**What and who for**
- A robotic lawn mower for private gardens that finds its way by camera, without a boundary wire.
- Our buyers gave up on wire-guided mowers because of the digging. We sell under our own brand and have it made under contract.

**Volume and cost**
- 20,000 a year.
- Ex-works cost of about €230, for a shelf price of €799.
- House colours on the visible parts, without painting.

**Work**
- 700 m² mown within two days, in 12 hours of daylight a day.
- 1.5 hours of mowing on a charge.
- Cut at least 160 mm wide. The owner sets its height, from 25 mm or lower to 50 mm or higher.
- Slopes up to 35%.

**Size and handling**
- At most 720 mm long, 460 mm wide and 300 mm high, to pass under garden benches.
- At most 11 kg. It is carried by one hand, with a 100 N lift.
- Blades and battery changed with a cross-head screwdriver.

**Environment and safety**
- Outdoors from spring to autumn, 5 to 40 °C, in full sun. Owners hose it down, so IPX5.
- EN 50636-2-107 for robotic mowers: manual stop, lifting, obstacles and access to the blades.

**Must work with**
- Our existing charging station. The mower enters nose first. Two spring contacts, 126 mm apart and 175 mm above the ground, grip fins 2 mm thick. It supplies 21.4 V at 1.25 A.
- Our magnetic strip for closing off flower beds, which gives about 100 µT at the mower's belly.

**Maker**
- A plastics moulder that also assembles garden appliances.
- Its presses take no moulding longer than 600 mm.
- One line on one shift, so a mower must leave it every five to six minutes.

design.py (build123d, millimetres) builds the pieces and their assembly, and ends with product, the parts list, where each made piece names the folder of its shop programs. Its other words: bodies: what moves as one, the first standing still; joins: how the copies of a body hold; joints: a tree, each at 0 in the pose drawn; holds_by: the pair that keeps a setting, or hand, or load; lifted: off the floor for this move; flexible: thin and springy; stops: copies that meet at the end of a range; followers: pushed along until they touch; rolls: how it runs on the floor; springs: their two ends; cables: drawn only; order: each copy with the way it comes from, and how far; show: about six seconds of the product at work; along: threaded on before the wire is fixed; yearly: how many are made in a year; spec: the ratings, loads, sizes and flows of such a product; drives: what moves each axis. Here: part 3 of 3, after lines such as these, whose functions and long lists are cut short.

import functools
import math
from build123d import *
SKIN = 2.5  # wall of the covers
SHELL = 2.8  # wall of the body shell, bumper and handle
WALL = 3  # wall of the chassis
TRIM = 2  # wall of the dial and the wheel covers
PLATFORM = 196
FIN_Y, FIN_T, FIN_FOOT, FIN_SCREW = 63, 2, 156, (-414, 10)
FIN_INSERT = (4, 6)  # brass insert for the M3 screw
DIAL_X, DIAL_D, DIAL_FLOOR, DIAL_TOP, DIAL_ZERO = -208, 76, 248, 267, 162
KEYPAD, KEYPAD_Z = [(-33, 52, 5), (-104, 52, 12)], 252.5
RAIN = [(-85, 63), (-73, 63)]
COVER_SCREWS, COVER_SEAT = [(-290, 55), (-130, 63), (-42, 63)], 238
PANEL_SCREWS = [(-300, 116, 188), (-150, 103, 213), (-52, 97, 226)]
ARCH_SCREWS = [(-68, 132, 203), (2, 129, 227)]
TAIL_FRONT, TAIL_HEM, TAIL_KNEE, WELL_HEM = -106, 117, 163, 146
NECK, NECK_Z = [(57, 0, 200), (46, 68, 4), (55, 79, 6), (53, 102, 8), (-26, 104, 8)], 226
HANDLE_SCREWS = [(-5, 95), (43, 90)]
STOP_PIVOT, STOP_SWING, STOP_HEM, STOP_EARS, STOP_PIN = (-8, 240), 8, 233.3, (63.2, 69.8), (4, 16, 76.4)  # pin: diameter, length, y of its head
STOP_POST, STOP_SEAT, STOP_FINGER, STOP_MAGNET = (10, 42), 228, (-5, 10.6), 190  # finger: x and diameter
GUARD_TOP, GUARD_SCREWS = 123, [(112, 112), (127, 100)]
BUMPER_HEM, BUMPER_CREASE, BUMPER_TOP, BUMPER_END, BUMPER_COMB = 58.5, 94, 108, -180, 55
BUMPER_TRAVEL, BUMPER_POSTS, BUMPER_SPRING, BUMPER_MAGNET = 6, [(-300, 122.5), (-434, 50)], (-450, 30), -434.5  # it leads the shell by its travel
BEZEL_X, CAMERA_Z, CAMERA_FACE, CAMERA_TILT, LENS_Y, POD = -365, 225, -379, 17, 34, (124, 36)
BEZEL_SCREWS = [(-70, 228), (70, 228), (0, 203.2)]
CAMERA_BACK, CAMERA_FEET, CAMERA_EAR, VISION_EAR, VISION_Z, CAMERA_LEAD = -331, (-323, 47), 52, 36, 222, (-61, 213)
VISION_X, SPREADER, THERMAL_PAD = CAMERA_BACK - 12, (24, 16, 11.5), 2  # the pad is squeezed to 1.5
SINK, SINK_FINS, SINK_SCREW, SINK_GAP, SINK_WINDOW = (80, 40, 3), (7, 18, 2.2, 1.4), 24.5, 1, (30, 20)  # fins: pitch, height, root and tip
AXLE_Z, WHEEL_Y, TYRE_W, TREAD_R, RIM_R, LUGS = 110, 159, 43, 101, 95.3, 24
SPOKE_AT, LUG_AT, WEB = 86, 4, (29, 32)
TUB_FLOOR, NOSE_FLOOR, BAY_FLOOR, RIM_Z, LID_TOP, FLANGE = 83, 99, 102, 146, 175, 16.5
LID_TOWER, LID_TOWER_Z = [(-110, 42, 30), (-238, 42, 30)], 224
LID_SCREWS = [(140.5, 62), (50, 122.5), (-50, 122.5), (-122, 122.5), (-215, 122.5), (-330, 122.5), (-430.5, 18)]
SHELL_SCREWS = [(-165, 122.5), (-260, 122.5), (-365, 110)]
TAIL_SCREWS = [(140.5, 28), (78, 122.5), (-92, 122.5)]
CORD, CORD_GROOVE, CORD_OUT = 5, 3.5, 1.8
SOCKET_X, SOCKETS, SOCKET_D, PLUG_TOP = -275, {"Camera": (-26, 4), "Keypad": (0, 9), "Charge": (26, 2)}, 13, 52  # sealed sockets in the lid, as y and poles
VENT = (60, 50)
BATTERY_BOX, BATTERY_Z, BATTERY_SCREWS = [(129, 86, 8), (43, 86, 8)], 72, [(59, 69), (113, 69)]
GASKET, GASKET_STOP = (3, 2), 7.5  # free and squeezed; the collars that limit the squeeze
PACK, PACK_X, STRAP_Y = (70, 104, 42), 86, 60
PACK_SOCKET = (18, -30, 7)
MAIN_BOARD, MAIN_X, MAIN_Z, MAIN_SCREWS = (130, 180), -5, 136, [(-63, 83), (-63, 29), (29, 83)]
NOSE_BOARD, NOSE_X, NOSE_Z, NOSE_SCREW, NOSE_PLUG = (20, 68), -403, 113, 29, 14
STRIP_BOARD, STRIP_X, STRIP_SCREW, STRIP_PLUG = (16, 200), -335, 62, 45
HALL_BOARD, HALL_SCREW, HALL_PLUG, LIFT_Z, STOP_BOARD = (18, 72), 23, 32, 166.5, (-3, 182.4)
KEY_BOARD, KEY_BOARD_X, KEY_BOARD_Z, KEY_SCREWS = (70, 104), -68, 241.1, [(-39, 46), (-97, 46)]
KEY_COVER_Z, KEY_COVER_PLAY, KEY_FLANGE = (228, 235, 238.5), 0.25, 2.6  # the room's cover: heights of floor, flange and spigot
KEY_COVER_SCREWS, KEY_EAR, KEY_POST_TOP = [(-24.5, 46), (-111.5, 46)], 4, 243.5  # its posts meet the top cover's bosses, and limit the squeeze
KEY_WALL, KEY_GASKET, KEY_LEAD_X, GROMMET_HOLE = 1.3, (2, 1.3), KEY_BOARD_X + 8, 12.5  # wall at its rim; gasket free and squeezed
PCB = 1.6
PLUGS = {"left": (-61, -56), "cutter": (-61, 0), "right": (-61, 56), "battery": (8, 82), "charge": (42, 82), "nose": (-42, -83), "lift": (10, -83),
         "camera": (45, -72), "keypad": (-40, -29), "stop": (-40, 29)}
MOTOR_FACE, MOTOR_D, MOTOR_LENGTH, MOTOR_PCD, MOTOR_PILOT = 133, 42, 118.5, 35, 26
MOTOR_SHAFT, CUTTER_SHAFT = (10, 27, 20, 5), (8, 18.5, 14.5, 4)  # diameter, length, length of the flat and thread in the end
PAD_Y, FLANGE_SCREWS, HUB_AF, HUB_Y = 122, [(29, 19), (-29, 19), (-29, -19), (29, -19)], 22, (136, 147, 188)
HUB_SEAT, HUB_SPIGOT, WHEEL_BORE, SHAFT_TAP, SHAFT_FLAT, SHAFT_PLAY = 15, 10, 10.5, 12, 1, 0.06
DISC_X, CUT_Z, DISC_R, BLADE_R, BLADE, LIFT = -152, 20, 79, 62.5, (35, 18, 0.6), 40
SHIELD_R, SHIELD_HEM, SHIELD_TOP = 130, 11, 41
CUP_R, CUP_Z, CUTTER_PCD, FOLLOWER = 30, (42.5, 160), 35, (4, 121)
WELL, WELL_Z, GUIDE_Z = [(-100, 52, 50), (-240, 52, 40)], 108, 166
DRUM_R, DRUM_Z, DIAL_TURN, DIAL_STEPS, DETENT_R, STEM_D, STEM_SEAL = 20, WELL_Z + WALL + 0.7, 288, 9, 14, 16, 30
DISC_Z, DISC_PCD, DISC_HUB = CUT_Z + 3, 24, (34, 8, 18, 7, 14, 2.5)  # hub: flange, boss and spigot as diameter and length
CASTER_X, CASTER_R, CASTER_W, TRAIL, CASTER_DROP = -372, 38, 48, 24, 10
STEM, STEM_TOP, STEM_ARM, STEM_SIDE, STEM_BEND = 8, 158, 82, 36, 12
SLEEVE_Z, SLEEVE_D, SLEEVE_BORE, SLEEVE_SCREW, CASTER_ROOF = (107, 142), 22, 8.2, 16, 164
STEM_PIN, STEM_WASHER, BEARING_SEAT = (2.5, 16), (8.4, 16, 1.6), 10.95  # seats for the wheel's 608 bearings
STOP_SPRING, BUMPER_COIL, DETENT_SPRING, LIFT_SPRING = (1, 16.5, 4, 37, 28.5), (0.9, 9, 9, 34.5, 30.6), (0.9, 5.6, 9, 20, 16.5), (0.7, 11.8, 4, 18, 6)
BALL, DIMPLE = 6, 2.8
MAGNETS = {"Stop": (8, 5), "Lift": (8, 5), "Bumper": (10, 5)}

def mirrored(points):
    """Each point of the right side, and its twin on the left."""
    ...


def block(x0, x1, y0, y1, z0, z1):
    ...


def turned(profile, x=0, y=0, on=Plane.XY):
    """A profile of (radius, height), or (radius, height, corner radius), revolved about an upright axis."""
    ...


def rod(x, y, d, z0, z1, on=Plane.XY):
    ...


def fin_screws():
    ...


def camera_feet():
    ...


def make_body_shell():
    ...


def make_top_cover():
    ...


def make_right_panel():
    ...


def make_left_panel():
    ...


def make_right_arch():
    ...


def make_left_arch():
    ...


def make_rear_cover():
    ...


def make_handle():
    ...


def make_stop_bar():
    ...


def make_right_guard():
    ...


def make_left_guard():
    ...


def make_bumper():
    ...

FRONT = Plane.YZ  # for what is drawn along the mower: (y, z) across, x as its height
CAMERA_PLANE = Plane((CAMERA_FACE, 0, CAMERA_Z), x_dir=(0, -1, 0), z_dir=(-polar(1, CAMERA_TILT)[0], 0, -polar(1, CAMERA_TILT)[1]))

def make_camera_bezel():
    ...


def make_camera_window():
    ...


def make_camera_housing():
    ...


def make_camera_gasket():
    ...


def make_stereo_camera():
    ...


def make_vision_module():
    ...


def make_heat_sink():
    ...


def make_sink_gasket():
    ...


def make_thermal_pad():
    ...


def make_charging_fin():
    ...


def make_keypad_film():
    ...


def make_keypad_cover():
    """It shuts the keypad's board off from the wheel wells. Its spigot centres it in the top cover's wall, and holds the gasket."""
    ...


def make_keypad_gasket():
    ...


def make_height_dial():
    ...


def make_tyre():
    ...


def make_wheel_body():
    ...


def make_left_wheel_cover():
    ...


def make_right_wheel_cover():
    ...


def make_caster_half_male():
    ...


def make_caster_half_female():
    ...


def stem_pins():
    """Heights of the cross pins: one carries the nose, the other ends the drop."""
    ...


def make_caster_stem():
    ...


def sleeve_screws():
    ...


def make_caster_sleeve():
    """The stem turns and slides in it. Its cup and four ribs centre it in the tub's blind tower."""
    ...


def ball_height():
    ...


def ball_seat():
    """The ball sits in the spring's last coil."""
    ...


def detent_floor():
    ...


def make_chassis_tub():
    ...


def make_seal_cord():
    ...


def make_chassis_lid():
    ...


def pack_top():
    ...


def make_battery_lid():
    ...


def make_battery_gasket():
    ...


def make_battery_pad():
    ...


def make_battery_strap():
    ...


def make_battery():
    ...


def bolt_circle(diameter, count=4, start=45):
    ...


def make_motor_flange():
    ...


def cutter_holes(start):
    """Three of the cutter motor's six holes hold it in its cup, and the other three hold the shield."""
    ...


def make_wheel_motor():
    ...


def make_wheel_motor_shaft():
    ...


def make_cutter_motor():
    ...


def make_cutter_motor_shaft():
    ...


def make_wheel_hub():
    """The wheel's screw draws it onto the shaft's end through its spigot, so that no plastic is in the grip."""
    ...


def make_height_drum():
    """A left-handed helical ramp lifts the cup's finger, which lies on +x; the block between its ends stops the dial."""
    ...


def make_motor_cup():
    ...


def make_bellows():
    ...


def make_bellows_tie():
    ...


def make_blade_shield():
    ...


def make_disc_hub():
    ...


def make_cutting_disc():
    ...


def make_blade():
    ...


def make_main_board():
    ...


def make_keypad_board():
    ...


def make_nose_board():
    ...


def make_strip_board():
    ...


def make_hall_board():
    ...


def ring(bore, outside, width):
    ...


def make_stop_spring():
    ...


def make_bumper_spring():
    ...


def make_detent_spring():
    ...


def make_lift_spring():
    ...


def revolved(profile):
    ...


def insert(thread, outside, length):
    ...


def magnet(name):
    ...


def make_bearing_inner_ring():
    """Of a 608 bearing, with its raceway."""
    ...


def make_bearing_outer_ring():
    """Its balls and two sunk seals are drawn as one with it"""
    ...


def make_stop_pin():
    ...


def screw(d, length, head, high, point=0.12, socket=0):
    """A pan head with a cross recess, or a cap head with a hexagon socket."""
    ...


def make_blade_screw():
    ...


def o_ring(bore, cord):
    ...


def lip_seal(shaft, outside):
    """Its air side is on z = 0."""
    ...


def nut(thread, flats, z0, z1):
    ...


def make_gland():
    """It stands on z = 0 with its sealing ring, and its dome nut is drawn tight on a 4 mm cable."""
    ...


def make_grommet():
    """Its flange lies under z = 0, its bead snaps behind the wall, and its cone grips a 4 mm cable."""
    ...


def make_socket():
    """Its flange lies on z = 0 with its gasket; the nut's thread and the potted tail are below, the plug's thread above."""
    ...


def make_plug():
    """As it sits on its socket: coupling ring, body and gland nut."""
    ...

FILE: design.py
def make_vent():
    return revolved([(0, 6), (7, 6), (8.5, 4.5), (8.5, 0), (5.9, 0), (5.9, -3), (4, -3), (4, 3), (0, 3)])


def make_ring_terminal():
    with BuildPart() as terminal:
        add([rod(0, 0, 6, -0.8, 0), block(0, 8, -1.5, 1.5, -0.8, 0), rod(0, -1.8, 3.6, 7, 14, FRONT)])
        add([rod(0, 0, 3.2, -1, 1), rod(0, -1.8, 2.2, 8.5, 15, FRONT)], mode=Mode.SUBTRACT)
    return terminal.part


def make_stem_pin():
    d, length = STEM_PIN
    with BuildPart() as part:
        add(turned([(0.75, 0), (d / 2 - 0.2, 0), (d / 2, 0.5), (d / 2, length - 0.5), (d / 2 - 0.2, length), (0.75, length)]))
        add(block(0, d, -0.15, 0.15, 0, length), mode=Mode.SUBTRACT)
    return part.part


def make_ball():
    with BuildPart() as ball:
        Sphere(BALL / 2)
    return ball.part


SIDES = (-1, 1)  # left, right
UP = Rot(180, 0, 0)  # a screw that is driven from below
MOTOR_Z = CUP_Z[0] + WALL
HUB_Z = DISC_Z + WALL
BLADE_Z = CUT_Z - BLADE[2] / 2
DISC = Pos(DISC_X, 0) * Rot(0, 0, 180)
BLADE_AT = [(DISC_X + x, y) for x, y in bolt_circle(2 * BLADE_R, 3, 180)]
CASTER_AXLE = Pos(CASTER_X - TRAIL, 0, CASTER_R)
SPRING_Z = BUMPER_TOP - SHELL / 2
SPACER_Z = SLEEVE_Z[0] - LIFT_SPRING[4]
SINK_AT = FRONT.location * Pos(0, VISION_Z, CAMERA_BACK + SINK_GAP)
COVER_SEATS = mirrored([(*p, COVER_SEAT) for p in COVER_SCREWS])


def axle(side, y, turn=0):
    """On the wheels' axis, with z pointing outward."""
    return Pos(0, side * y, AXLE_Z) * Rot(-90 * side, 0, 0) * Rot(0, 0, -side * turn)


def seat_wall(x):
    return SHELL if x < TAIL_FRONT else SKIN


if __name__ == "__main__":
    screw_13, screw_16, screw_9 = screw(3.9, 13, 7.4, 3.24, 0.8), screw(3.9, 16, 7.4, 3.24, 0.8), screw(2.9, 9.5, 5.5, 2.41, 0.8)
    inner_ring, outer_ring, push_washer, washer = make_bearing_inner_ring(), make_bearing_outer_ring(), ring(8, 15.3, 1.3), ring(4.3, 12, 1)
    motor, shaft, flange, hub, wheel, tyre = make_wheel_motor(), make_wheel_motor_shaft(), make_motor_flange(), make_wheel_hub(), make_wheel_body(), make_tyre()
    hall_board, fin, blade, socket, plug = make_hall_board(), make_charging_fin(), make_blade(), make_socket(), make_plug()
    screw_m4_10, screw_m4_12 = screw(4, 10, 8, 3.1), screw(4, 12, 8, 3.1)
    assembly = Compound(children=[
        Location() * make_chassis_tub(),  # Chassis tub-1
        Location() * make_chassis_lid(),  # Chassis lid-1
        Pos(0, 0, RIM_Z - CORD_GROOVE + CORD / 2) * make_seal_cord(),  # Seal cord-1

        *[Pos(x, y, RIM_Z + WALL) * screw_13 for x, y in mirrored(LID_SCREWS)],  # Lid screw
        Pos(SOCKET_X, SOCKETS["Camera"][0], LID_TOP) * socket,  # Camera socket-1
        Pos(SOCKET_X, SOCKETS["Keypad"][0], LID_TOP) * socket,  # Keypad socket-1
        Pos(SOCKET_X, SOCKETS["Charge"][0], LID_TOP) * socket,  # Charge socket-1
        *[Pos(SOCKET_X, y, LID_TOP - SKIN) * nut(SOCKET_D, 17, -3.5, 0) for y, _ in SOCKETS.values()],  # Socket nut
        Pos(SOCKET_X, SOCKETS["Camera"][0], LID_TOP) * plug,  # Camera plug-1
        Pos(SOCKET_X, SOCKETS["Keypad"][0], LID_TOP) * plug,  # Keypad plug-1
        Pos(SOCKET_X, SOCKETS["Charge"][0], LID_TOP) * plug,  # Charge plug-1
        Pos(*VENT, LID_TOP) * make_vent(),  # Vent-1
        Location() * make_body_shell(),  # Body shell-1
        Location() * make_rear_cover(),  # Rear cover-1
        *[Pos(x, y, RIM_Z - WALL) * UP * screw_16 for x, y in mirrored(SHELL_SCREWS + TAIL_SCREWS)],  # Body screw
        Location() * make_top_cover(),  # Top cover-1
        *[Pos(x, y, z - seat_wall(x)) * UP * screw_13 for x, y, z in COVER_SEATS],  # Cover screw
        Location() * make_left_panel(),  # Left side panel-1
        Location() * make_right_panel(),  # Right side panel-1
        *[Pos(x, y, z - seat_wall(x)) * UP * screw_13 for x, y, z in mirrored(PANEL_SCREWS)],  # Panel screw
        Location() * make_left_arch(),  # Left wheel arch-1
        Location() * make_right_arch(),  # Right wheel arch-1
        *[Pos(x, y, z - SKIN) * UP * screw_13 for x, y, z in mirrored(ARCH_SCREWS)],  # Arch screw
        Location() * make_handle(),  # Handle-1
        *[Pos(x, y, NECK_Z - SKIN) * UP * screw_16 for x, y in mirrored(HANDLE_SCREWS)],  # Handle screw
        Location() * make_left_guard(),  # Left guard arm-1
        Location() * make_right_guard(),  # Right guard arm-1
        *[Pos(x, y, GUARD_TOP - SKIN) * UP * screw_13 for x, y in mirrored(GUARD_SCREWS)],  # Guard screw
        Location() * make_stop_bar(),  # Stop bar-1
        *[Pos(x, y, STOP_SEAT + SKIN) * make_stop_spring() for x, y in mirrored([STOP_POST])],  # Stop spring
        *[Pos(x, y, STOP_SEAT - 1) * washer for x, y in mirrored([STOP_POST])],  # Stop washer
        *[Pos(x, y, STOP_SEAT - 1) * UP * screw_13 for x, y in mirrored([STOP_POST])],  # Stop screw
        Pos(STOP_FINGER[0], 0, STOP_MAGNET) * magnet("Stop"),  # Stop magnet-1
        *[Pos(STOP_PIVOT[0], side * STOP_PIN[2], STOP_PIVOT[1]) * Rot(-90 * side, 0, 0) * make_stop_pin() for side in SIDES],  # Stop pin
        Pos(STOP_BOARD[0], 0, STOP_BOARD[1]) * hall_board,  # Hall board-1
        Pos(CASTER_X, 0, LIFT_Z) * Rot(0, 0, 180) * hall_board,  # Hall board-2
        *[Pos(STOP_BOARD[0], y, STOP_BOARD[1]) * UP * screw_9 for y in (HALL_SCREW, -HALL_SCREW)],  # Hall board screw
        *[Pos(CASTER_X, y, LIFT_Z + PCB) * screw_9 for y in (HALL_SCREW, -HALL_SCREW)],  # Hall board screw
        Pos(MAIN_X, 0, MAIN_Z) * make_main_board(),  # Main board-1
        *[Pos(x, y, MAIN_Z + PCB) * screw_9 for x, y in mirrored(MAIN_SCREWS)],  # Main board screw
        Pos(NOSE_X, 0, NOSE_Z) * make_nose_board(),  # Nose board-1
        *[Pos(NOSE_X, y, NOSE_Z + PCB) * screw_9 for y in (NOSE_SCREW, -NOSE_SCREW)],  # Nose board screw
        Pos(STRIP_X, 0, NOSE_Z) * make_strip_board(),  # Strip board-1
        *[Pos(STRIP_X, y, NOSE_Z + PCB) * screw_9 for y in (STRIP_SCREW, -STRIP_SCREW)],  # Strip board screw
        Pos(KEY_BOARD_X, 0, KEY_BOARD_Z) * make_keypad_board(),  # Keypad board-1
        *[Pos(x, y, KEY_BOARD_Z) * UP * screw_9 for x, y in mirrored(KEY_SCREWS)],  # Keypad screw
        Location() * make_keypad_cover(),  # Keypad cover-1
        Pos(0, 0, KEY_COVER_Z[1]) * make_keypad_gasket(),  # Keypad gasket-1
        Pos(KEY_LEAD_X, 0, KEY_COVER_Z[0]) * make_grommet(),  # Keypad grommet-1
        *[Pos(x, y, KEY_COVER_Z[1] - TRIM) * UP * screw(2.9, 19, 5.5, 2.41, 0.8) for x, y in mirrored(KEY_COVER_SCREWS)],  # Keypad cover screw
        Pos(0, 0, KEYPAD_Z) * make_keypad_film(),  # Keypad film-1
        *[Pos(x, y, 244.5) * revolved([(0, 0), (1.6, 0), (2, 0.6), (2, 11.4), (1.6, 12), (0, 12)]) for x, y in RAIN],  # Rain electrode
        Location() * make_camera_bezel(),  # Camera bezel-1
        CAMERA_PLANE.location * Pos(0, 0, -1) * make_camera_window(),  # Camera window-1
        Location() * make_camera_housing(),  # Camera housing-1
        FRONT.location * Pos(0, 0, BEZEL_X) * make_camera_gasket(),  # Camera gasket-1
        Location() * make_stereo_camera(),  # Stereo camera-1
        FRONT.location * Pos(0, VISION_Z, VISION_X) * make_vision_module(),  # Vision module-1
        SINK_AT * make_heat_sink(),  # Heat sink-1
        SINK_AT * Pos(0, 0, -SINK_GAP) * make_sink_gasket(),  # Sink gasket-1
        SINK_AT * make_thermal_pad(),  # Thermal pad-1
        *[SINK_AT * Pos(side * SINK_SCREW, 0, SINK[2]) * screw_9 for side in SIDES],  # Sink screw
        FRONT.location * Pos(*CAMERA_LEAD, CAMERA_BACK) * make_gland(),  # Camera gland-1
        FRONT.location * Pos(*CAMERA_LEAD, CAMERA_BACK - SKIN) * nut(12, 18, -5, 0),  # Gland nut-1
        *[FRONT.location * Pos(y, z, BEZEL_X - SKIN - 0.5) * ring(3.2, 7, 0.5) for y, z in BEZEL_SCREWS],  # Bezel sealing washer
        *[FRONT.location * Pos(y, z, BEZEL_X - SKIN - 0.5) * UP * screw_9 for y, z in BEZEL_SCREWS],  # Bezel screw
        *[FRONT.location * Pos(side * CAMERA_EAR, CAMERA_Z, BEZEL_X + 2) * screw_9 for side in SIDES],  # Camera screw
        *[FRONT.location * Pos(side * VISION_EAR, VISION_Z, VISION_X - PCB) * UP * screw_9 for side in SIDES],  # Vision screw
        *[Pos(x, y, PLATFORM + 3.3) * screw_13 for x, y in camera_feet()],  # Housing screw
        *[Pos(0, y, 0) * fin for y in (FIN_Y, -FIN_Y)],  # Charging fin
        *[Pos(x, y, FIN_FOOT) * make_ring_terminal() for x, y in fin_screws()],  # Ring terminal
        *[Pos(x, y, FIN_FOOT + FIN_T) * UP * insert(3, *FIN_INSERT) for x, y in fin_screws()],  # Fin insert
        *[Pos(x, y, FIN_FOOT - 1.6) * ring(3.1, 6.2, 0.8) for x, y in fin_screws()],  # Fin spring washer
        *[Pos(x, y, FIN_FOOT - 1.6) * UP * screw(3, 8, 5.6, 2.4) for x, y in fin_screws()],  # Fin screw
        Location() * make_bumper(),  # Bumper-1
        Pos(BUMPER_MAGNET, 0, BUMPER_TOP) * magnet("Bumper"),  # Bumper magnet-1
        *[FRONT.location * Pos(side * BUMPER_SPRING[1], SPRING_Z, BUMPER_SPRING[0]) * make_bumper_spring() for side in SIDES],  # Bumper spring
        *[Pos(x, y, BUMPER_TOP - SHELL - 1.05) * washer for x, y in mirrored(BUMPER_POSTS)],  # Bumper washer
        *[Pos(x, y, BUMPER_TOP - SHELL - 1.05) * UP * screw_13 for x, y in mirrored(BUMPER_POSTS)],  # Bumper screw
        Location() * make_battery_lid(),  # Battery lid-1
        Pos(0, 0, BAY_FLOOR - sum(GASKET) / 2) * make_battery_gasket(),  # Battery gasket-1
        Pos(PACK_X, 0, BATTERY_Z + SKIN) * make_battery_pad(),  # Battery pad-1
        Pos(PACK_X, 0, pack_top()) * make_battery(),  # Battery-1
        Pos(PACK_X, 0, pack_top()) * make_battery_strap(),  # Battery strap-1
        *[Pos(PACK_X, side * STRAP_Y, pack_top() + 1.5) * screw_13 for side in SIDES],  # Strap screw
        *[Pos(x, y, BAY_FLOOR - GASKET[1] - SKIN) * UP * screw_13 for x, y in mirrored(BATTERY_SCREWS)],  # Battery lid screw
        *[axle(side, PAD_Y) * flange for side in SIDES],  # Motor flange
        *[axle(side, PAD_Y + 0.75) * o_ring(48, 2) for side in SIDES],  # Flange O-ring
        *[axle(side, PAD_Y + 4) * Pos(x, y) * screw_13 for side in SIDES for x, y in FLANGE_SCREWS],  # Flange screw
        *[axle(side, MOTOR_FACE) * motor for side in SIDES],  # Wheel gearmotor
        *[axle(side, MOTOR_FACE, LUG_AT) * shaft for side in SIDES],  # Gearmotor shaft
        *[axle(side, MOTOR_FACE + 12) * Pos(x, y) * ring(4.5, 7, 1) for side in SIDES for x, y in bolt_circle(MOTOR_PCD)],  # Bonded seal
        *[axle(side, MOTOR_FACE + 13) * Pos(x, y) * screw(4, 20, 7, 4, socket=3) for side in SIDES for x, y in bolt_circle(MOTOR_PCD)],  # Gearmotor screw, thread lock
        *[axle(side, MOTOR_FACE + 11.3) * UP * lip_seal(HUB_SEAT, MOTOR_PILOT) for side in SIDES],  # Hub seal
        *[axle(side, HUB_Y[0], LUG_AT) * hub for side in SIDES],  # Wheel hub
        *[axle(side, WHEEL_Y, LUG_AT) * wheel for side in SIDES],  # Wheel body
        *[axle(side, WHEEL_Y, LUG_AT) * tyre for side in SIDES],  # Tyre
        *[axle(side, WHEEL_Y + WEB[1]) * ring(5.3, 15, 1) for side in SIDES],  # Wheel washer
        *[axle(side, WHEEL_Y + WEB[1] + 1) * screw(5, 40, 8.5, 5, 0.12, 4) for side in SIDES],  # Wheel screw, thread lock
        axle(-1, WHEEL_Y, SPOKE_AT) * make_left_wheel_cover(),  # Left wheel cover-1
        axle(1, WHEEL_Y, SPOKE_AT) * make_right_wheel_cover(),  # Right wheel cover-1
        Pos(DIAL_X, 0) * Rot(0, 0, DIAL_ZERO) * make_height_dial(),  # Height dial-1
        Pos(DIAL_X, 0) * make_height_drum(),  # Height drum-1
        Pos(DIAL_X, 0, LID_TOWER_Z + 7) * UP * lip_seal(STEM_D, STEM_SEAL),  # Dial seal-1
        Pos(DIAL_X - DETENT_R, 0, ball_height()) * make_ball(),  # Detent ball-1
        Pos(DIAL_X - DETENT_R, 0, detent_floor()) * make_detent_spring(),  # Detent spring-1
        Pos(DISC_X, 0) * make_motor_cup(),  # Motor cup-1
        Pos(DISC_X, 0, MOTOR_Z - 0.575) * o_ring(43, 1.5),  # Motor O-ring-1
        Pos(DISC_X, 0, MOTOR_Z) * UP * make_cutter_motor(),  # Cutter motor-1
        DISC * Pos(0, 0, MOTOR_Z) * UP * make_cutter_motor_shaft(),  # Cutter motor shaft-1
        Pos(DISC_X, 0) * make_bellows(),  # Bellows-1
        Pos(DISC_X, 0, WELL_Z - 7) * Rot(0, 0, 90) * make_bellows_tie(),  # Bellows tie-1
        Pos(DISC_X, 0) * make_blade_shield(),  # Blade shield-1
        *[Pos(DISC_X + x, y, CUP_Z[0]) * UP * screw_m4_10 for x, y in cutter_holes(60)],  # Cutter motor screw, thread lock
        *[Pos(DISC_X + x, y, SHIELD_TOP - SKIN) * UP * screw_m4_12 for x, y in cutter_holes(0)],  # Shield screw, thread lock
        DISC * Pos(0, 0, HUB_Z) * make_disc_hub(),  # Disc hub-1
        DISC * Pos(0, 0, HUB_Z - DISC_HUB[5]) * UP * screw_m4_12,  # Hub screw, thread lock-1
        DISC * make_cutting_disc(),  # Cutting disc-1
        *[DISC * Pos(x, y, DISC_Z) * UP * screw_m4_10 for x, y in bolt_circle(DISC_PCD, 3, 60)],  # Disc screw, thread lock
        *[Pos(x, y, CUT_Z + 0.7) * UP * insert(4, 5, 6) for x, y in BLADE_AT],  # Blade insert
        *[Pos(x, y, BLADE_Z) * Rot(0, 0, 180 + 120 * k) * blade for k, (x, y) in enumerate(BLADE_AT)],  # Blade
        *[Pos(x, y, CUT_Z + 0.7) * make_blade_screw() for x, y in BLADE_AT],  # Blade screw
        Pos(CASTER_X, 0) * make_caster_stem(),  # Caster stem-1
        Pos(CASTER_X, 0) * make_caster_sleeve(),  # Caster sleeve-1
        *[Pos(x, y, NOSE_FLOOR - SKIN) * UP * screw_9 for x, y in sleeve_screws()],  # Sleeve screw
        *[Pos(CASTER_X, STEM_PIN[1] / 2, z) * Rot(90, 0, 0) * make_stem_pin() for z in stem_pins()],  # Stem pin
        Pos(CASTER_X, 0, SPACER_Z - STEM_WASHER[2]) * ring(*STEM_WASHER),  # Stem washer-1
        Pos(CASTER_X, 0, SPACER_Z) * ring(STEM + 0.1, 10, LIFT_SPRING[4]),  # Stem spacer-1
        Pos(CASTER_X, 0, SPACER_Z) * make_lift_spring(),  # Lift spring-1
        *[CASTER_AXLE * Rot(-90 * side, 0, 0) * Pos(0, 0, 20) * push_washer for side in SIDES],  # Push-on washer
        Pos(CASTER_X, 0, STEM_TOP) * magnet("Lift"),  # Lift magnet-1
        *[CASTER_AXLE * Rot(-90 * side, 0, 0) * Pos(0, 0, 13) * inner_ring for side in SIDES],  # Caster bearing inner ring
        *[CASTER_AXLE * Rot(-90 * side, 0, 0) * Pos(0, 0, 13) * outer_ring for side in SIDES],  # Caster bearing outer ring
        CASTER_AXLE * Rot(90, 0, 0) * make_caster_half_male(),  # Caster wheel male half-1
        CASTER_AXLE * Rot(-90, 0, 0) * make_caster_half_female(),  # Caster wheel female half-1
    ])


def made(name, material, finish, **more):
    return {name: {"folder": name.lower().replace(" ", "_"), "material": material, "finish": finish, **more}}


def copies(name, *numbers):
    """Copies by their numbers; one number means all up to it."""
    return [f"{name}-{k}" for k in (range(1, numbers[0] + 1) if len(numbers) == 1 else numbers)]


def put(names, way=None, travel=25, **more):
    return {"put": [names] if isinstance(names, str) else names, **({"from": list(way), "travel": travel} if way else {}), **more}


def group(name, way, travel, *steps):
    return [{"group": name, "steps": list(steps)}, put("@" + name, way, travel)]


def thread(male, d, pitch, z0, z1, x=0, y=0):
    return {"male": male, "d": d, "pitch": pitch, "from": [x, y, z0], "to": [x, y, z1]}


def motor_threads(holes):
    return [thread(False, 4, 0.7, 0, -10, x, y) for x, y in holes]


def shaft_thread(shaft, pitch):
    return [thread(False, shaft[3], pitch, shaft[1], shaft[1] - SHAFT_TAP)]


def lead(d, colour, *corners):
    """A cable in straight runs and round bends; each corner is (x, y, z), with its body behind it if that isn't the chassis."""
    at, bodies, radius = [Vector(p[:3]) for p in corners], [p[3] if len(p) > 3 else "chassis" for p in corners], 3.25 * d
    runs = [(b - a).normalized() for a, b in zip(at, at[1:])]
    marks = [(bodies[0], at[0], runs[0])]
    for body, p, u, v in zip(bodies[1:], at[1:], runs, runs[1:]):
        half = math.radians(u.get_angle(v)) / 2
        reach, middle = radius * math.tan(half), p + (v - u).normalized() * radius * (1 / math.cos(half) - 1)
        marks += [(body, p - u * reach, u), *[(body, middle, (u + v).normalized())] * (half > 0.5), (body, p + v * reach, v)]
    return {"d": d, "finish": colour + " rubber", "through": [[body, list(p), list(way)] for body, p, way in (*marks, (bodies[-1], at[-1], runs[-1]))]}


def at_socket(name, z, aside=0):
    """Over or under one of the lid's sockets."""
    return SOCKET_X, SOCKETS[name][0] + aside, z


def into(plug, z):
    """Straight down into its plug on the main board, from a height that leaves the bend above the plug."""
    return (*PLUGS[plug], z), (*PLUGS[plug], MAIN_Z + PCB + 4)


OVER_POWER, OVER_SIGNAL = 168, 161  # the power plugs stand 17.3 high on the main board, and the signal plugs 8 to 10
PLUG_END, SOCKET_END, HALL_END = LID_TOP + PLUG_TOP - 8, LID_TOP - 13, HALL_PLUG + 3
ABOVE, BELOW, AHEAD, BEHIND = (0, 0, 1), (0, 0, -1), (-1, 0, 0), (1, 0, 0)
BLACK, GREY, GREEN = "#26262a plastic", "#7d878c plastic", "#8fdc3c plastic"
STEEL = {"material": "stainless steel 304", "finish": "stainless steel"}
GEARMOTOR = "brushless planetary gear motor 42 mm, 24 V 18 W, 100:1, 35 rpm, 3.4 N m, Hall encoder, shaft end tapped M5"
CUTTER = "brushless motor 48 mm, 20 V 50 W, 3000 rpm, 0.15 N m, Hall encoder, shaft end tapped M4"
GLAND = "dome gland M12 x 1.5 for a 4 mm cable, with sealing ring and locknut, nylon, IP68"
NYLON = {"material": "PA6", "finish": "black plastic"}
GRIP_WASHER = {"bought": "push-on lock washer 8 x 15.3 x 1.3, spring clip", **STEEL, "grams": 0.7}
LARGE_WASHER = {"bought": "large washer ISO7093 M4, 12 x 1, A2", **STEEL, "grams": 0.8}
CASTER_WHEEL = ["Caster wheel male half-1", "Caster wheel female half-1"]


def drive_steps(k, side):
    out, back = (0, side, 0), (0, -side, 0)
    fours = range(4 * k - 3, 4 * k + 1)
    return [*group(f"drive {k}", out, 145, put(f"Motor flange-{k}"), put(f"Hub seal-{k}", out), put([f"Wheel gearmotor-{k}", f"Gearmotor shaft-{k}"], back, 45),
                   put(copies("Bonded seal", *fours), out), put(copies("Gearmotor screw, thread lock", *fours), out), put(f"Wheel hub-{k}", out, 30),
                   put(f"Flange O-ring-{k}", back, 115)), put(copies("Flange screw", *fours), out)]


def wheel_steps(k, side, name):
    out = (0, side, 0)
    return [*group(f"wheel {k}", out, 45, put(f"Wheel body-{k}"), put(f"Tyre-{k}", (0, -side, 0), 55)), put(f"Wheel washer-{k}", out), put(f"Wheel screw, thread lock-{k}", out, 45), put(name + " wheel cover-1", out)]


product = {
    "name": "Robotic lawn mower with stereo camera",
    "yearly": 20000,
    "pieces": {
        **made("Chassis tub", "PP-GF30", BLACK), **made("Chassis lid", "PP-GF30", BLACK), **made("Body shell", "ASA", BLACK), **made("Rear cover", "ASA", BLACK),
        **made("Top cover", "ASA", BLACK), **made("Left side panel", "ASA", GREY), **made("Right side panel", "ASA", GREY), **made("Left wheel arch", "ASA", BLACK),
        **made("Right wheel arch", "ASA", BLACK), **made("Handle", "PP-GF30", GREY), **made("Left guard arm", "PP-GF30", BLACK), **made("Right guard arm", "PP-GF30", BLACK),
        **made("Stop bar", "ASA", "#d2321e plastic"), **made("Bumper", "ASA", GREY), **made("Height dial", "ASA", GREEN), **made("Height drum", "acetal (POM)", "white plastic"),
        **made("Camera bezel", "ASA", BLACK), **made("Camera window", "PC", "clear"), **made("Camera housing", "ASA", BLACK), **made("Camera gasket", "foam", "black rubber"),
        **made("Keypad film", "PET", "clear", flexible=True), **made("Charging fin", "brass C260", "nickel"), **made("Battery lid", "PP-GF30", BLACK),
        **made("Battery gasket", "foam", "black rubber"), **made("Battery pad", "foam", "black rubber"), **made("Battery strap", "stainless steel 304", "stainless steel"),
        **made("Motor flange", "PA6-GF30", BLACK), **made("Wheel hub", "stainless steel 304", "stainless steel"), **made("Wheel body", "PP", GREEN), **made("Tyre", "TPE", "#2b2b2d rubber"),
        **made("Left wheel cover", "ASA", BLACK), **made("Right wheel cover", "ASA", BLACK), **made("Motor cup", "PP-GF30", BLACK), **made("Bellows", "rubber EPDM", "black rubber"),
        **made("Blade shield", "PP-GF30", BLACK), **made("Disc hub", "sintered stainless steel", "stainless steel"), **made("Cutting disc", "PA6-GF30", BLACK), **made("Blade", "stainless steel 420", "stainless steel"),
        **made("Caster stem", "stainless steel 304", "stainless steel"), **made("Caster wheel male half", "PP", BLACK), **made("Caster wheel female half", "PP", BLACK),
        **made("Caster sleeve", "acetal (POM)", BLACK), **made("Heat sink", "aluminium 6063-T6", "black anodised"), **made("Sink gasket", "foam", "black rubber"),
        **made("Keypad cover", "ASA", BLACK), **made("Keypad gasket", "foam", "black rubber"),
        **{name: entry for spring in ("Stop spring", "Bumper spring", "Detent spring", "Lift spring") for name, entry in made(spring, "stainless steel 304", "stainless steel").items()},
        **{name: entry for card in ("Main board", "Keypad board", "Nose board", "Strip board", "Hall board") for name, entry in made(card, "FR4", "black" if card == "Keypad board" else "green").items()},
        **{name + " screw": {"bought": "TAPPING 3.9x13", **STEEL} for name in ("Lid", "Cover", "Panel", "Arch", "Guard", "Stop", "Housing", "Bumper", "Strap", "Battery lid", "Flange")},
        **{name + " screw": {"bought": "TAPPING 3.9x16", **STEEL} for name in ("Body", "Handle")},
        **{name + " screw": {"bought": "TAPPING 2.9x9.5", **STEEL} for name in ("Hall board", "Main board", "Nose board", "Strip board", "Keypad", "Bezel", "Camera", "Vision", "Sink", "Sleeve")},
        **{name + " magnet": {"bought": f"MAGNET {d}x{high}"} for name, (d, high) in MAGNETS.items()},
        **{f"Caster bearing {side} ring": {"bought": "ball bearing 608-2RS, 8 x 22 x 7", **STEEL, "grams": grams} for side, grams in (("inner", 4), ("outer", 8))},
        **{name + " screw, thread lock": {"bought": size, **STEEL} for name, size in (("Gearmotor", "ISO4762 M4x20"), ("Wheel", "ISO4762 M5x40"), ("Cutter motor", "ISO7045 M4x10"),
                                                                                      ("Shield", "ISO7045 M4x12"), ("Hub", "ISO7045 M4x12"), ("Disc", "ISO7045 M4x10"))},
        "Fin screw": {"bought": "ISO7045 M3x8", **STEEL}, "Fin insert": {"bought": "INSERT M3x6"}, "Fin spring washer": {"bought": "spring lock washer M3, DIN 127 B, 3.1 x 6.2 x 0.8, A2", **STEEL, "grams": 0.11},
        "Blade insert": {"bought": "INSERT M4x6"}, "Detent ball": {"bought": "BALL 6", **STEEL}, "Rain electrode": {"bought": "ISO2338 4x12", **STEEL},
        "Flange O-ring": {"bought": "ORING 48x2"}, "Motor O-ring": {"bought": "ORING 43x1.5"},
        "Blade screw": {"bought": "mower blade shoulder screw 5 x 1.1, M4 x 6, with thread lock", **STEEL, "grams": 2, "threads": [thread(True, 4, 0.7, 0, 6)]},
        "Stop washer": LARGE_WASHER, "Bumper washer": LARGE_WASHER, "Push-on washer": GRIP_WASHER,
        "Wheel washer": {"bought": "large washer ISO7093 M5, 15 x 1, A2", **STEEL, "grams": 1.2},
        "Stem pin": {"bought": "slotted spring pin ISO 8752 2.5 x 16, heavy duty, A2", **STEEL, "grams": 0.4}, "Stem washer": {"bought": "ISO7089 M8", **STEEL},
        "Stem spacer": {"bought": "spacer sleeve 8.1 x 10 x 6", **STEEL, "grams": 1.3},
        **{name + " seal": {"bought": f"rotary shaft seal {size} x 7, type A, nbr", "material": "rubber NBR", "finish": "black rubber", "grams": grams}
           for name, size, grams in (("Hub", "15 x 26", 5.5), ("Dial", "16 x 30", 7.5))},
        "Bonded seal": {"bought": "bonded seal M4, 4.5 x 7 x 1, nitrile", **STEEL, "grams": 0.2}, "Bezel sealing washer": {"bought": "NYLON M3"},
        "Stop pin": {"bought": "clevis pin ISO2341 A 4 x 16, A2", **STEEL, "grams": 1.8},  # the handle keeps both in their ears
        "Seal cord": {"bought": "EPDM foam sealing cord 5 mm", "material": "foam", "finish": "light grey rubber", "grams": 14},  # its butted ends are drawn as one ring
        **{name + " socket": {"bought": f"sealed panel socket SP13, {poles} poles, IP68, with gasket and potted lead", **NYLON, "grams": 4, "threads": [thread(True, SOCKET_D, 1, 0, -9), thread(True, 15, 1, 10, 2.5)]}
           for name, (_, poles) in SOCKETS.items()},
        **{name + " plug": {"bought": f"sealed cable plug SP13, {poles} poles, IP68", **NYLON, "grams": 9, "threads": [thread(False, 15, 1, 3, 10)]} for name, (_, poles) in SOCKETS.items()},
        "Socket nut": {"bought": "nylon nut M13 x 1 of a panel socket SP13", **NYLON, "grams": 0.5, "threads": [thread(False, SOCKET_D, 1, 0, -3.5)]},
        "Camera gland": {"bought": GLAND, **NYLON, "grams": 3.9, "threads": [thread(True, 12, 1.5, 0, -8)]}, "Gland nut": {"bought": GLAND, **NYLON, "grams": 1, "threads": [thread(False, 12, 1.5, 0, -5)]},
        "Keypad cover screw": {"bought": "TAPPING 2.9x19", **STEEL},
        "Keypad grommet": {"bought": "sealing grommet M12 for a 12.5 mm hole in a 2 mm wall, cable 3 to 5 mm, EPDM, IP67", "material": "rubber EPDM", "finish": "black rubber", "grams": 1.1},
        "Thermal pad": {"bought": "thermal pad 24 x 16 x 2, 3 W/mK, self-adhesive", "material": "silicone", "finish": "light grey rubber", "grams": 2},
        "Vent": {"bought": "weldable vent cap for a 12 mm hole, with PTFE membrane", "material": "PP", "finish": "black plastic", "grams": 2},
        "Bellows tie": {"bought": "nylon boot strap 4.8 wide, drawn closed on 79", "material": "PA6", "finish": "black plastic", "grams": 2, "flexible": True},
        "Ring terminal": {"bought": "ring terminal M3 for 1 mm2", "material": "copper", "finish": "tin", "grams": 0.6},
        "Wheel gearmotor": {"bought": GEARMOTOR, "material": "mild steel", "finish": "steel", "grams": 623, "threads": motor_threads(bolt_circle(MOTOR_PCD))},
        "Gearmotor shaft": {"bought": GEARMOTOR, **STEEL, "grams": 27, "threads": shaft_thread(MOTOR_SHAFT, 0.8)},
        "Cutter motor": {"bought": CUTTER, "material": "mild steel", "finish": "steel", "grams": 435, "threads": motor_threads(cutter_holes(0) + cutter_holes(60))},
        "Cutter motor shaft": {"bought": CUTTER, **STEEL, "grams": 15, "threads": shaft_thread(CUTTER_SHAFT, 0.7)},
        "Battery": {"bought": "lithium-ion battery pack 20 V 4 Ah, ten 18650 cells, with protection board and thermistor", "material": "ABS", "finish": "blue plastic", "grams": 590},
        "Stereo camera": {"bought": "stereo camera module, 68 mm baseline, 5 V 1 W", "material": "ABS", "finish": "#55585e plastic", "grams": 35},
        "Vision module": {"bought": "vision processor module with heat spreader, 5 V 3 W", "material": "aluminium", "finish": "aluminium", "grams": 35},
    },
    "bodies": {
        "chassis": ["Chassis tub-1"],
        **{name.lower() + " wheel": [f"{piece}-{k}" for piece in ("Gearmotor shaft", "Wheel hub", "Wheel body", "Tyre", "Wheel washer", "Wheel screw, thread lock")] + [name + " wheel cover-1"]
           for k, name in ((1, "Left"), (2, "Right"))},
        "dial": ["Height drum-1", "Height dial-1"],
        "detent": ["Detent ball-1"],
        "cutter carrier": ["Motor cup-1", "Motor O-ring-1", "Cutter motor-1", "Blade shield-1", *copies("Cutter motor screw, thread lock", 3), *copies("Shield screw, thread lock", 3)],
        "disc": ["Cutter motor shaft-1", "Disc hub-1", "Hub screw, thread lock-1", "Cutting disc-1", *copies("Disc screw, thread lock", 3), *copies("Blade insert", 3), *copies("Blade screw", 3)],
        **{f"blade {k}": [f"Blade-{k}"] for k in (1, 2, 3)},
        "caster": ["Caster stem-1", *copies("Stem pin", 2), "Stem washer-1", "Stem spacer-1", "Lift magnet-1", *copies("Push-on washer", 2), *copies("Caster bearing inner ring", 2)],
        "caster wheel": [*CASTER_WHEEL, *copies("Caster bearing outer ring", 2)],
        "bumper": ["Bumper-1", "Bumper magnet-1"],
        "stop bar": ["Stop bar-1", "Stop magnet-1", *copies("Stop washer", 2), *copies("Stop screw", 2)],
    },
    "joins": [
        *([f"Tyre-{k}", f"Wheel body-{k}", "press"] for k in (1, 2)),  # stretched on over the bead, and driven by its six dogs
        ["Left wheel cover-1", "Wheel body-1", "snap"], ["Right wheel cover-1", "Wheel body-2", "snap"], ["Height dial-1", "Height drum-1", "snap"],
        *([f"Hub seal-{k}", f"Motor flange-{k}", "press"] for k in (1, 2)), ["Dial seal-1", "Chassis lid-1", "press"],  # their rubber cases are 0.3 over the size drawn
        *([name, "Caster stem-1", "press"] for name in copies("Stem pin", 2)),  # they spring open in their holes
        *([f"Caster bearing outer ring-{k}", CASTER_WHEEL[k - 1], "press"] for k in (1, 2)),  # each is shut in between a shoulder and a push-on washer
        [*CASTER_WHEEL, "weld"], ["Vent-1", "Chassis lid-1", "weld"],  # by ultrasound
        *([name, "Caster stem-1", "clamp"] for name in copies("Push-on washer", 2)),  # their teeth bite into the stem, and they are drawn as flat rings
        *([name, "Cutting disc-1", "press"] for name in copies("Blade insert", 3)), *([name, "Body shell-1", "press"] for name in copies("Fin insert", 2)),  # knurled, and melted in
        ["Lift magnet-1", "Caster stem-1", "glue"], ["Stop magnet-1", "Stop bar-1", "glue"], ["Bumper magnet-1", "Bumper-1", "glue"],
        *([name, "Top cover-1", "glue"] for name in copies("Rain electrode", 2)), ["Keypad film-1", "Top cover-1", "glue"], ["Camera window-1", "Camera bezel-1", "glue"],
        *([name, "Body shell-1", "glue"] for name in copies("Charging fin", 2)),  # they are bedded in silicone, which seals their slots
        ["Thermal pad-1", "Heat sink-1", "glue"], ["Sink gasket-1", "Camera housing-1", "glue"],  # both are self-adhesive
        ["Keypad gasket-1", "Keypad cover-1", "glue"], ["Keypad grommet-1", "Keypad cover-1", "snap"],  # the gasket is self-adhesive
        ["Bellows-1", "Chassis tub-1", "press"], ["Bellows tie-1", "Bellows-1", "tie"],  # the cuff is pushed on by hand, and a ratchet strap clamps it
    ],
    "joints": [
        *({"name": name, "type": "hinge", "on": "chassis", "moves": name, "at": [0, side * MOTOR_FACE, AXLE_Z], "axis": [0, -1, 0]} for name, side in (("left wheel", -1), ("right wheel", 1))),
        {"name": "dial", "type": "hinge", "on": "chassis", "moves": "dial", "at": [DIAL_X, 0, LID_TOWER_Z], "axis": [0, 0, 1], "range": [0, DIAL_TURN], "holds_by": ["Detent ball-1", "Height drum-1"]},
        {"name": "detent", "type": "slide", "on": "chassis", "moves": "detent", "at": [DIAL_X - DETENT_R, 0, ball_height()], "axis": [0, 0, 1], "range": [-1.6, 0]},
        {"name": "height", "type": "slide", "on": "chassis", "moves": "cutter carrier", "at": [DISC_X, 0, (WELL_Z + GUIDE_Z) / 2], "axis": [0, 0, 1], "range": [0, LIFT]},  # greased for life
        {"name": "cutter", "type": "hinge", "on": "cutter carrier", "moves": "disc", "at": [DISC_X, 0, MOTOR_Z], "axis": [0, 0, 1]},
        *({"name": f"blade {k + 1}", "type": "hinge", "on": "disc", "moves": f"blade {k + 1}", "at": [x, y, CUT_Z], "axis": [0, 0, 1]} for k, (x, y) in enumerate(BLADE_AT)),
        {"name": "caster", "type": "turn-slide", "on": "chassis", "moves": "caster", "at": [CASTER_X, 0, sum(SLEEVE_Z) / 2], "axis": [0, 0, -1], "range": [0, CASTER_DROP], "lifted": True, "holds_by": "load"},  # the mower's weight
        {"name": "caster wheel", "type": "hinge", "on": "caster", "moves": "caster wheel", "at": list(CASTER_AXLE.position), "axis": [0, -1, 0]},
        {"name": "bumper", "type": "slide", "on": "chassis", "moves": "bumper", "at": [BUMPER_POSTS[1][0], 0, SPRING_Z], "axis": [1, 0, 0], "range": [0, BUMPER_TRAVEL]},
        {"name": "stop", "type": "hinge", "on": "chassis", "moves": "stop bar", "at": [STOP_PIVOT[0], STOP_EARS[1], STOP_PIVOT[1]], "axis": [0, 1, 0], "range": [0, STOP_SWING]},
    ],
    "stops": [
        *({"joint": "dial", "at": at, "between": ["Height drum-1", "Motor cup-1"]} for at in (0, DIAL_TURN)),
        *({"joint": "bumper", "at": at, "between": ["Bumper-1", "Chassis tub-1"]} for at in (0, BUMPER_TRAVEL)),
        {"joint": "stop", "at": 0, "between": ["Stop washer-1", "Rear cover-1"]}, {"joint": "stop", "at": STOP_SWING, "between": ["Stop bar-1", "Rear cover-1"]},
        {"joint": "caster.slide", "at": 0, "between": ["Stem spacer-1", "Caster sleeve-1"]}, {"joint": "caster.slide", "at": CASTER_DROP, "between": ["Stem pin-2", "Caster sleeve-1"]},
    ],
    "followers": [{"joint": "height", "between": ["Motor cup-1", "Height drum-1"], "toward": -1}, {"joint": "detent", "between": ["Detent ball-1", "Height drum-1"], "toward": 1}],

    "springs": [
        {"copy": "Bellows-1", "from": ["chassis", [DISC_X, 0, WELL_Z - 0.5]], "to": ["cutter carrier", [DISC_X, 0, SHIELD_TOP - 0.3]]},
        {"copy": "Lift spring-1", "from": ["caster", [CASTER_X, 0, SPACER_Z]], "to": ["chassis", [CASTER_X, 0, SLEEVE_Z[0]]]},  # the mower's weight holds it shut
        {"copy": "Detent spring-1", "from": ["chassis", [DIAL_X - DETENT_R, 0, detent_floor()]], "to": ["detent", [DIAL_X - DETENT_R, 0, ball_seat()]]},
        *({"copy": f"Stop spring-{k + 1}", "from": ["chassis", [x, y, STOP_SEAT + SKIN]], "to": ["stop bar", [x, y, STOP_SEAT + SKIN + STOP_SPRING[4]]]} for k, (x, y) in enumerate(mirrored([STOP_POST]))),
        *({"copy": f"Bumper spring-{k + 1}", "from": ["bumper", [BUMPER_SPRING[0], side * BUMPER_SPRING[1], SPRING_Z]], "to": ["chassis", [BUMPER_SPRING[0] + BUMPER_COIL[4], side * BUMPER_SPRING[1], SPRING_Z]]}
          for k, side in enumerate(SIDES)),
    ],
    "rolls": {"along": [-1, 0, 0], "wheels": [["left wheel", "Tyre-1"], ["right wheel", "Tyre-2"], ["caster wheel", *CASTER_WHEEL]]},
    "drives": [
        *({"joint": name + " wheel", "by": [f"Wheel gearmotor-{k}", f"Gearmotor shaft-{k}"], "rated": 3.4, "peak": 7, "speed": 175} for k, name in ((1, "left"), (2, "right"))),
        {"joint": "cutter", "by": ["Cutter motor-1", "Cutter motor shaft-1"], "rated": 0.15, "peak": 0.22, "speed": 18000},
    ],
    # Rails: battery 20 V (21 V full), 7.5 A fuse; dock 21.4 V, 1.25 A from the fins, through a diode, a shunt and a MOSFET, which the controller shuts only
    # while the pack is between 0 and 45 C and not full. Pack or dock feeds the logic: the power key or the dock switches on 12 V, 0.1 A for the gate
    # drivers and 5 V, 1.5 A for vision module, camera and motor encoders; from that comes 3.3 V, 0.4 A for controller, radio, keypad and sensor boards.
    # The motor rail, 20 V, 6 A, stays on only while the second Hall switches of the stop bar and of the caster both see their magnets: a press, a lift,
    # a lost magnet or any broken core clears a latch, past the controller, which must set it again and reads the rail back.
    # Each wheel motor (1.2 A, 2.5 A at peak) and the cutter motor (2.8 A, 4 A at peak) has a three-phase bridge on the main board, which also brakes it,
    # and one cable for its phases and Hall encoder. Stop and lift Hall boards, strip board with nose board, keypad with rain electrodes and vision module
    # each have one cable to the controller's inputs. The body's three cables end in sealed plugs on the lid
    # A cable of several cores is drawn as one, without its keyed plugs at the boards; the two charge wires share a sheath in their plug, and the rain
    # electrodes' leads are spot-welded on
    "cables": [
        *(lead(4, "black", (-14, side * 18, AXLE_Z), (-14, side * 4, AXLE_Z), (-46, side * 4, AXLE_Z), (-46, side * 68, AXLE_Z + 3), (-90, side * 68, AXLE_Z + 3), (-90, side * 56, OVER_POWER),
               *into(name, OVER_POWER)) for name, side in (("left", -1), ("right", 1))),  # slack enough to draw a drive out and unplug it
        lead(4, "black", (DISC_X - 14, 0, MOTOR_Z + 68.5, "cutter carrier"), (DISC_X - 14, 0, 140, "cutter carrier"), (DISC_X - 16, -12, 208), (-122, 24, 208), (-122, 24, 164), *into("cutter", OVER_POWER)),
        lead(4, "red", (PACK_X + PACK_SOCKET[0], PACK_SOCKET[1], pack_top() + PACK_SOCKET[2]), (104, -30, 146), (104, -76, 146), (74, -76, 150), (74, -10, 150), (104, 20, 150), (104, 66, 152), (64, 68, 160),
             *into("battery", OVER_POWER)),  # slack enough to lower the pack and unplug it
        lead(3, "grey", (STRIP_X, -STRIP_PLUG, NOSE_Z + PCB + 2), (STRIP_X, -STRIP_PLUG, 134), (STRIP_X, -92, 134), (-110, -92, 142), (-78, -88, OVER_SIGNAL), *into("nose", OVER_SIGNAL)),
        lead(3, "grey", (NOSE_X, NOSE_PLUG, NOSE_Z + PCB + 2), (NOSE_X, NOSE_PLUG, 134), (-385, STRIP_PLUG, 134), (STRIP_X, STRIP_PLUG, 134), (STRIP_X, STRIP_PLUG, NOSE_Z + PCB + 2)),
        lead(3, "grey", (CASTER_X, -HALL_END, LIFT_Z - 2), (CASTER_X, -50, LIFT_Z - 2), (-322, -98, 156), (-30, -98, OVER_SIGNAL), *into("lift", OVER_SIGNAL)),
        # The four leads on the lid are plugged in while it stands 150 over the tub
        lead(3, "grey", (STOP_BOARD[0], HALL_END, STOP_BOARD[1] - 2), (STOP_BOARD[0], 48, STOP_BOARD[1] - 2), (STOP_BOARD[0], 48, 158), (48, 48, 158), (48, -20, 158), (-4, -20, 158), *into("stop", OVER_SIGNAL)),
        lead(4, "black", at_socket("Camera", SOCKET_END), at_socket("Camera", 142), (-308, -26, 142), (-308, -76, 142), (-115, -76, 150), (-85, -74, OVER_SIGNAL), *into("camera", OVER_SIGNAL)),
        lead(4, "grey", at_socket("Keypad", SOCKET_END), at_socket("Keypad", 130), (-316, 0, 130), (-316, -46, 130), (-115, -46, 140), (-85, -40, OVER_SIGNAL), *into("keypad", OVER_SIGNAL)),
        lead(4, "red", at_socket("Charge", SOCKET_END), at_socket("Charge", 142), (-310, 26, 142), (-310, 96, 142), (-110, 96, 155), (0, 96, OVER_POWER), *into("charge", OVER_POWER)),
        # The body's three are plugged in while it stands 150 over the lid
        *(lead(2, colour, (x + 13, y, FIN_FOOT - 1.8), (x + 22, y, FIN_FOOT - 1.8), (x + 25, y - 8 * k, 180), (-298, 26 + 1.05 * k, 181), (-298, 26 + 1.05 * k, 236), at_socket("Charge", 236, 1.05 * k),
               at_socket("Charge", PLUG_END, 1.05 * k)) for (x, y), colour, k in zip(fin_screws(), ("red", "black"), (1, -1))),
        lead(4, "black", (VISION_X - PCB, -29, CAMERA_LEAD[1]), (-358.5, -29, CAMERA_LEAD[1]), (-358.5, *CAMERA_LEAD), (-303, *CAMERA_LEAD), (-288, -78, 208), (-190, -78, 201), (-190, -50, 201), (-250, -50, 201),
             (-250, -50, 241), at_socket("Camera", 241), at_socket("Camera", PLUG_END)),
        lead(4, "grey", (KEY_LEAD_X, 0, KEY_BOARD_Z), (KEY_LEAD_X, 0, 201), (KEY_LEAD_X, -40, 201), (-92, -40, 201), (-92, 78, 201), (-215, 78, 201), (-245, 48, 241),
             at_socket("Keypad", 241), at_socket("Keypad", PLUG_END)),
        lead(0.5, "white", (-357.6, 0, 229), (-353, 0, 229), (-350, 0, VISION_Z), (VISION_X - PCB, 0, VISION_Z)),  # the camera's flat ribbon, drawn round
        *(lead(1.2, "white", (x, y, 244.5), (x, y, 235), (x, y - 17, 235), (x, y - 17, KEY_BOARD_Z)) for x, y in RAIN),
    ],
    "order": [
        put("Chassis tub-1"),
        *group("caster", BELOW, 75, put("Caster stem-1"), put("Stem pin-1", (0, -1, 0)), *(put(name, ABOVE, 70) for name in ("Stem washer-1", "Stem spacer-1", "Lift spring-1", "Caster sleeve-1")),
               put("Stem pin-2", (0, -1, 0)), put("Lift magnet-1", ABOVE)), put(copies("Sleeve screw", 2), BELOW, 12), put("Push-on washer-2", (0, -1, 0), 50),
        *group("caster wheel", (0, -1, 0), 55, put(CASTER_WHEEL[0]), put(CASTER_WHEEL[1], (0, 1, 0)),
               *(put([f"Caster bearing outer ring-{k + 1}", f"Caster bearing inner ring-{k + 1}"], (0, side, 0)) for k, side in enumerate(SIDES))), put("Push-on washer-1", (0, -1, 0)),
        *drive_steps(1, -1), *drive_steps(2, 1),
        # The height unit runs in PTFE-filled silicone grease: 2 g on the guide's ribs and slot, and on the drum's ramp, dimples, journals and seal seat
        put("Detent spring-1", ABOVE), put("Detent ball-1", ABOVE), put("Height drum-1", ABOVE, 45),
        *group("cutter", ABOVE, 220, put("Motor cup-1"), put("Motor O-ring-1", ABOVE, 125), put(["Cutter motor-1", "Cutter motor shaft-1"], ABOVE, 140), put(copies("Cutter motor screw, thread lock", 3), BELOW)),
        put(["Main board-1", "Nose board-1", "Strip board-1", "Hall board-2"], ABOVE, 45),
        put([*copies("Main board screw", 6), *copies("Nose board screw", 2), *copies("Strip board screw", 2), *copies("Hall board screw", 3, 4)], ABOVE),
        put("Seal cord-1", ABOVE),
        *group("lid", ABOVE, 110, put("Chassis lid-1"), put([*(name + " socket-1" for name in SOCKETS), "Vent-1", "Dial seal-1"], ABOVE), put([*copies("Socket nut", 3), "Hall board-1"], BELOW, 45),
               put(copies("Hall board screw", 2), BELOW)), put(copies("Lid screw", 14), ABOVE), put([name + " plug-1" for name in SOCKETS], ABOVE),
        *group("body", ABOVE, 200, put("Body shell-1"), *(put(copies(name, 2), BELOW, 40) for name in ("Fin insert", "Charging fin", "Ring terminal", "Fin spring washer", "Fin screw")),
               *group("camera", ABOVE, 30, put("Camera housing-1"), put(["Camera gland-1", "Sink gasket-1"], BEHIND), put("Gland nut-1", AHEAD, 40),
                      *group("sink", BEHIND, 15, put("Heat sink-1"), put("Thermal pad-1", AHEAD)), put(copies("Sink screw", 2), BEHIND, 30),
                      put("Vision module-1", AHEAD, 35), put(copies("Vision screw", 2), AHEAD, 35), put("Camera gasket-1", AHEAD),
                      *group("bezel", AHEAD, 25, put("Camera bezel-1"), put("Camera window-1", tuple(CAMERA_PLANE.z_dir)), put("Stereo camera-1", BEHIND), put(copies("Camera screw", 2), BEHIND)),
                      put(copies("Bezel sealing washer", 3), AHEAD), put(copies("Bezel screw", 3), AHEAD)), put(copies("Housing screw", 2), ABOVE),
               *group("hood", ABOVE, 60, put("Top cover-1"), put([*copies("Rain electrode", 2), "Keypad film-1"], ABOVE), put("Keypad board-1", BELOW), put(copies("Keypad screw", 4), BELOW),
                      *group("keypad cover", BELOW, 25, put("Keypad cover-1"), put("Keypad gasket-1", ABOVE), put("Keypad grommet-1", BELOW)), put(copies("Keypad cover screw", 4), BELOW)),
               put(copies("Cover screw", 4), BELOW, 50),
               *group("tail", BELOW, 130, put("Rear cover-1"), put(copies("Stop spring", 2), ABOVE),
                      *group("stop", ABOVE, 60, put("Stop bar-1"), put("Stop magnet-1", BELOW)), put(copies("Stop washer", 2), BELOW), put(copies("Stop screw", 2), BELOW),
                      *(put(f"Stop pin-{k + 1}", (0, side, 0)) for k, side in enumerate(SIDES)), put("Handle-1", ABOVE, 45), put(copies("Handle screw", 4), BELOW)), put(copies("Cover screw", 5, 6), BELOW, 50),
               put(["Left side panel-1", "Right side panel-1"], ABOVE, 110), put(copies("Panel screw", 6), BELOW, 40), put(["Left wheel arch-1", "Right wheel arch-1"], ABOVE, 100), put(copies("Arch screw", 4), BELOW, 70)),
        put(copies("Body screw", 12), BELOW), put("Height dial-1", ABOVE, 30),
        {"group": "bumper", "steps": [put("Bumper-1"), put("Bumper magnet-1", ABOVE), put(copies("Bumper spring", 2), BEHIND, 35)]}, put("@bumper", path=[[0, 0, -7], [-320, 0, 0]]),
        put(copies("Bumper washer", 4), BELOW), put(copies("Bumper screw", 4), BELOW),
        put(["Left guard arm-1", "Right guard arm-1"], BELOW, 50), put(copies("Guard screw", 4), BELOW),
        put("Bellows-1", BELOW, 90), put("Bellows tie-1", in_place="tied"), put("Blade shield-1", BELOW, 30), put(copies("Shield screw, thread lock", 3), BELOW),
        put("Disc hub-1", BELOW, 40), put("Hub screw, thread lock-1", BELOW),
        *group("disc", BELOW, 30, put("Cutting disc-1"), put(copies("Blade insert", 3), BELOW)), put(copies("Disc screw, thread lock", 3), BELOW),
        *group("battery", BELOW, 55, put("Battery lid-1"), put(["Battery pad-1", "Battery gasket-1"], ABOVE, 50), put("Battery-1", ABOVE, 50), put("Battery strap-1", ABOVE), put(copies("Strap screw", 2), ABOVE)),
        put(copies("Battery lid screw", 4), BELOW, 45),
        *wheel_steps(1, -1, "Left"), *wheel_steps(2, 1, "Right"), put(copies("Blade", 3), BELOW), put(copies("Blade screw", 3), BELOW),
    ],
    "show": [
        {"move": {"dial": DIAL_TURN}, "seconds": 1.3}, {"move": {"dial": DIAL_TURN / 2, "caster.turn": 180}, "seconds": 0.8},
        {"move": {"roll": 600, "cutter": 2880}, "seconds": 3, "steady": True}, {"move": {"bumper": BUMPER_TRAVEL}, "seconds": 0.3},
        {"move": {"bumper": 0, "roll": 450, "cutter": 3600, "caster.turn": 0}, "seconds": 0.9}, {"move": {"stop": STOP_SWING}, "seconds": 0.3},
    ],
    "spec": {"grams": 9500, "size": [640, 413, 267], "volts": 20, "watts": 45, "ip": 5, "run_hours": 1.5, "use": "outdoor", "rpm": 3000,
             "loads": [{"on": "Handle-1", "newtons": 100, "way": [0, 0, 1], "at": [100, 0, 240]}]},
}
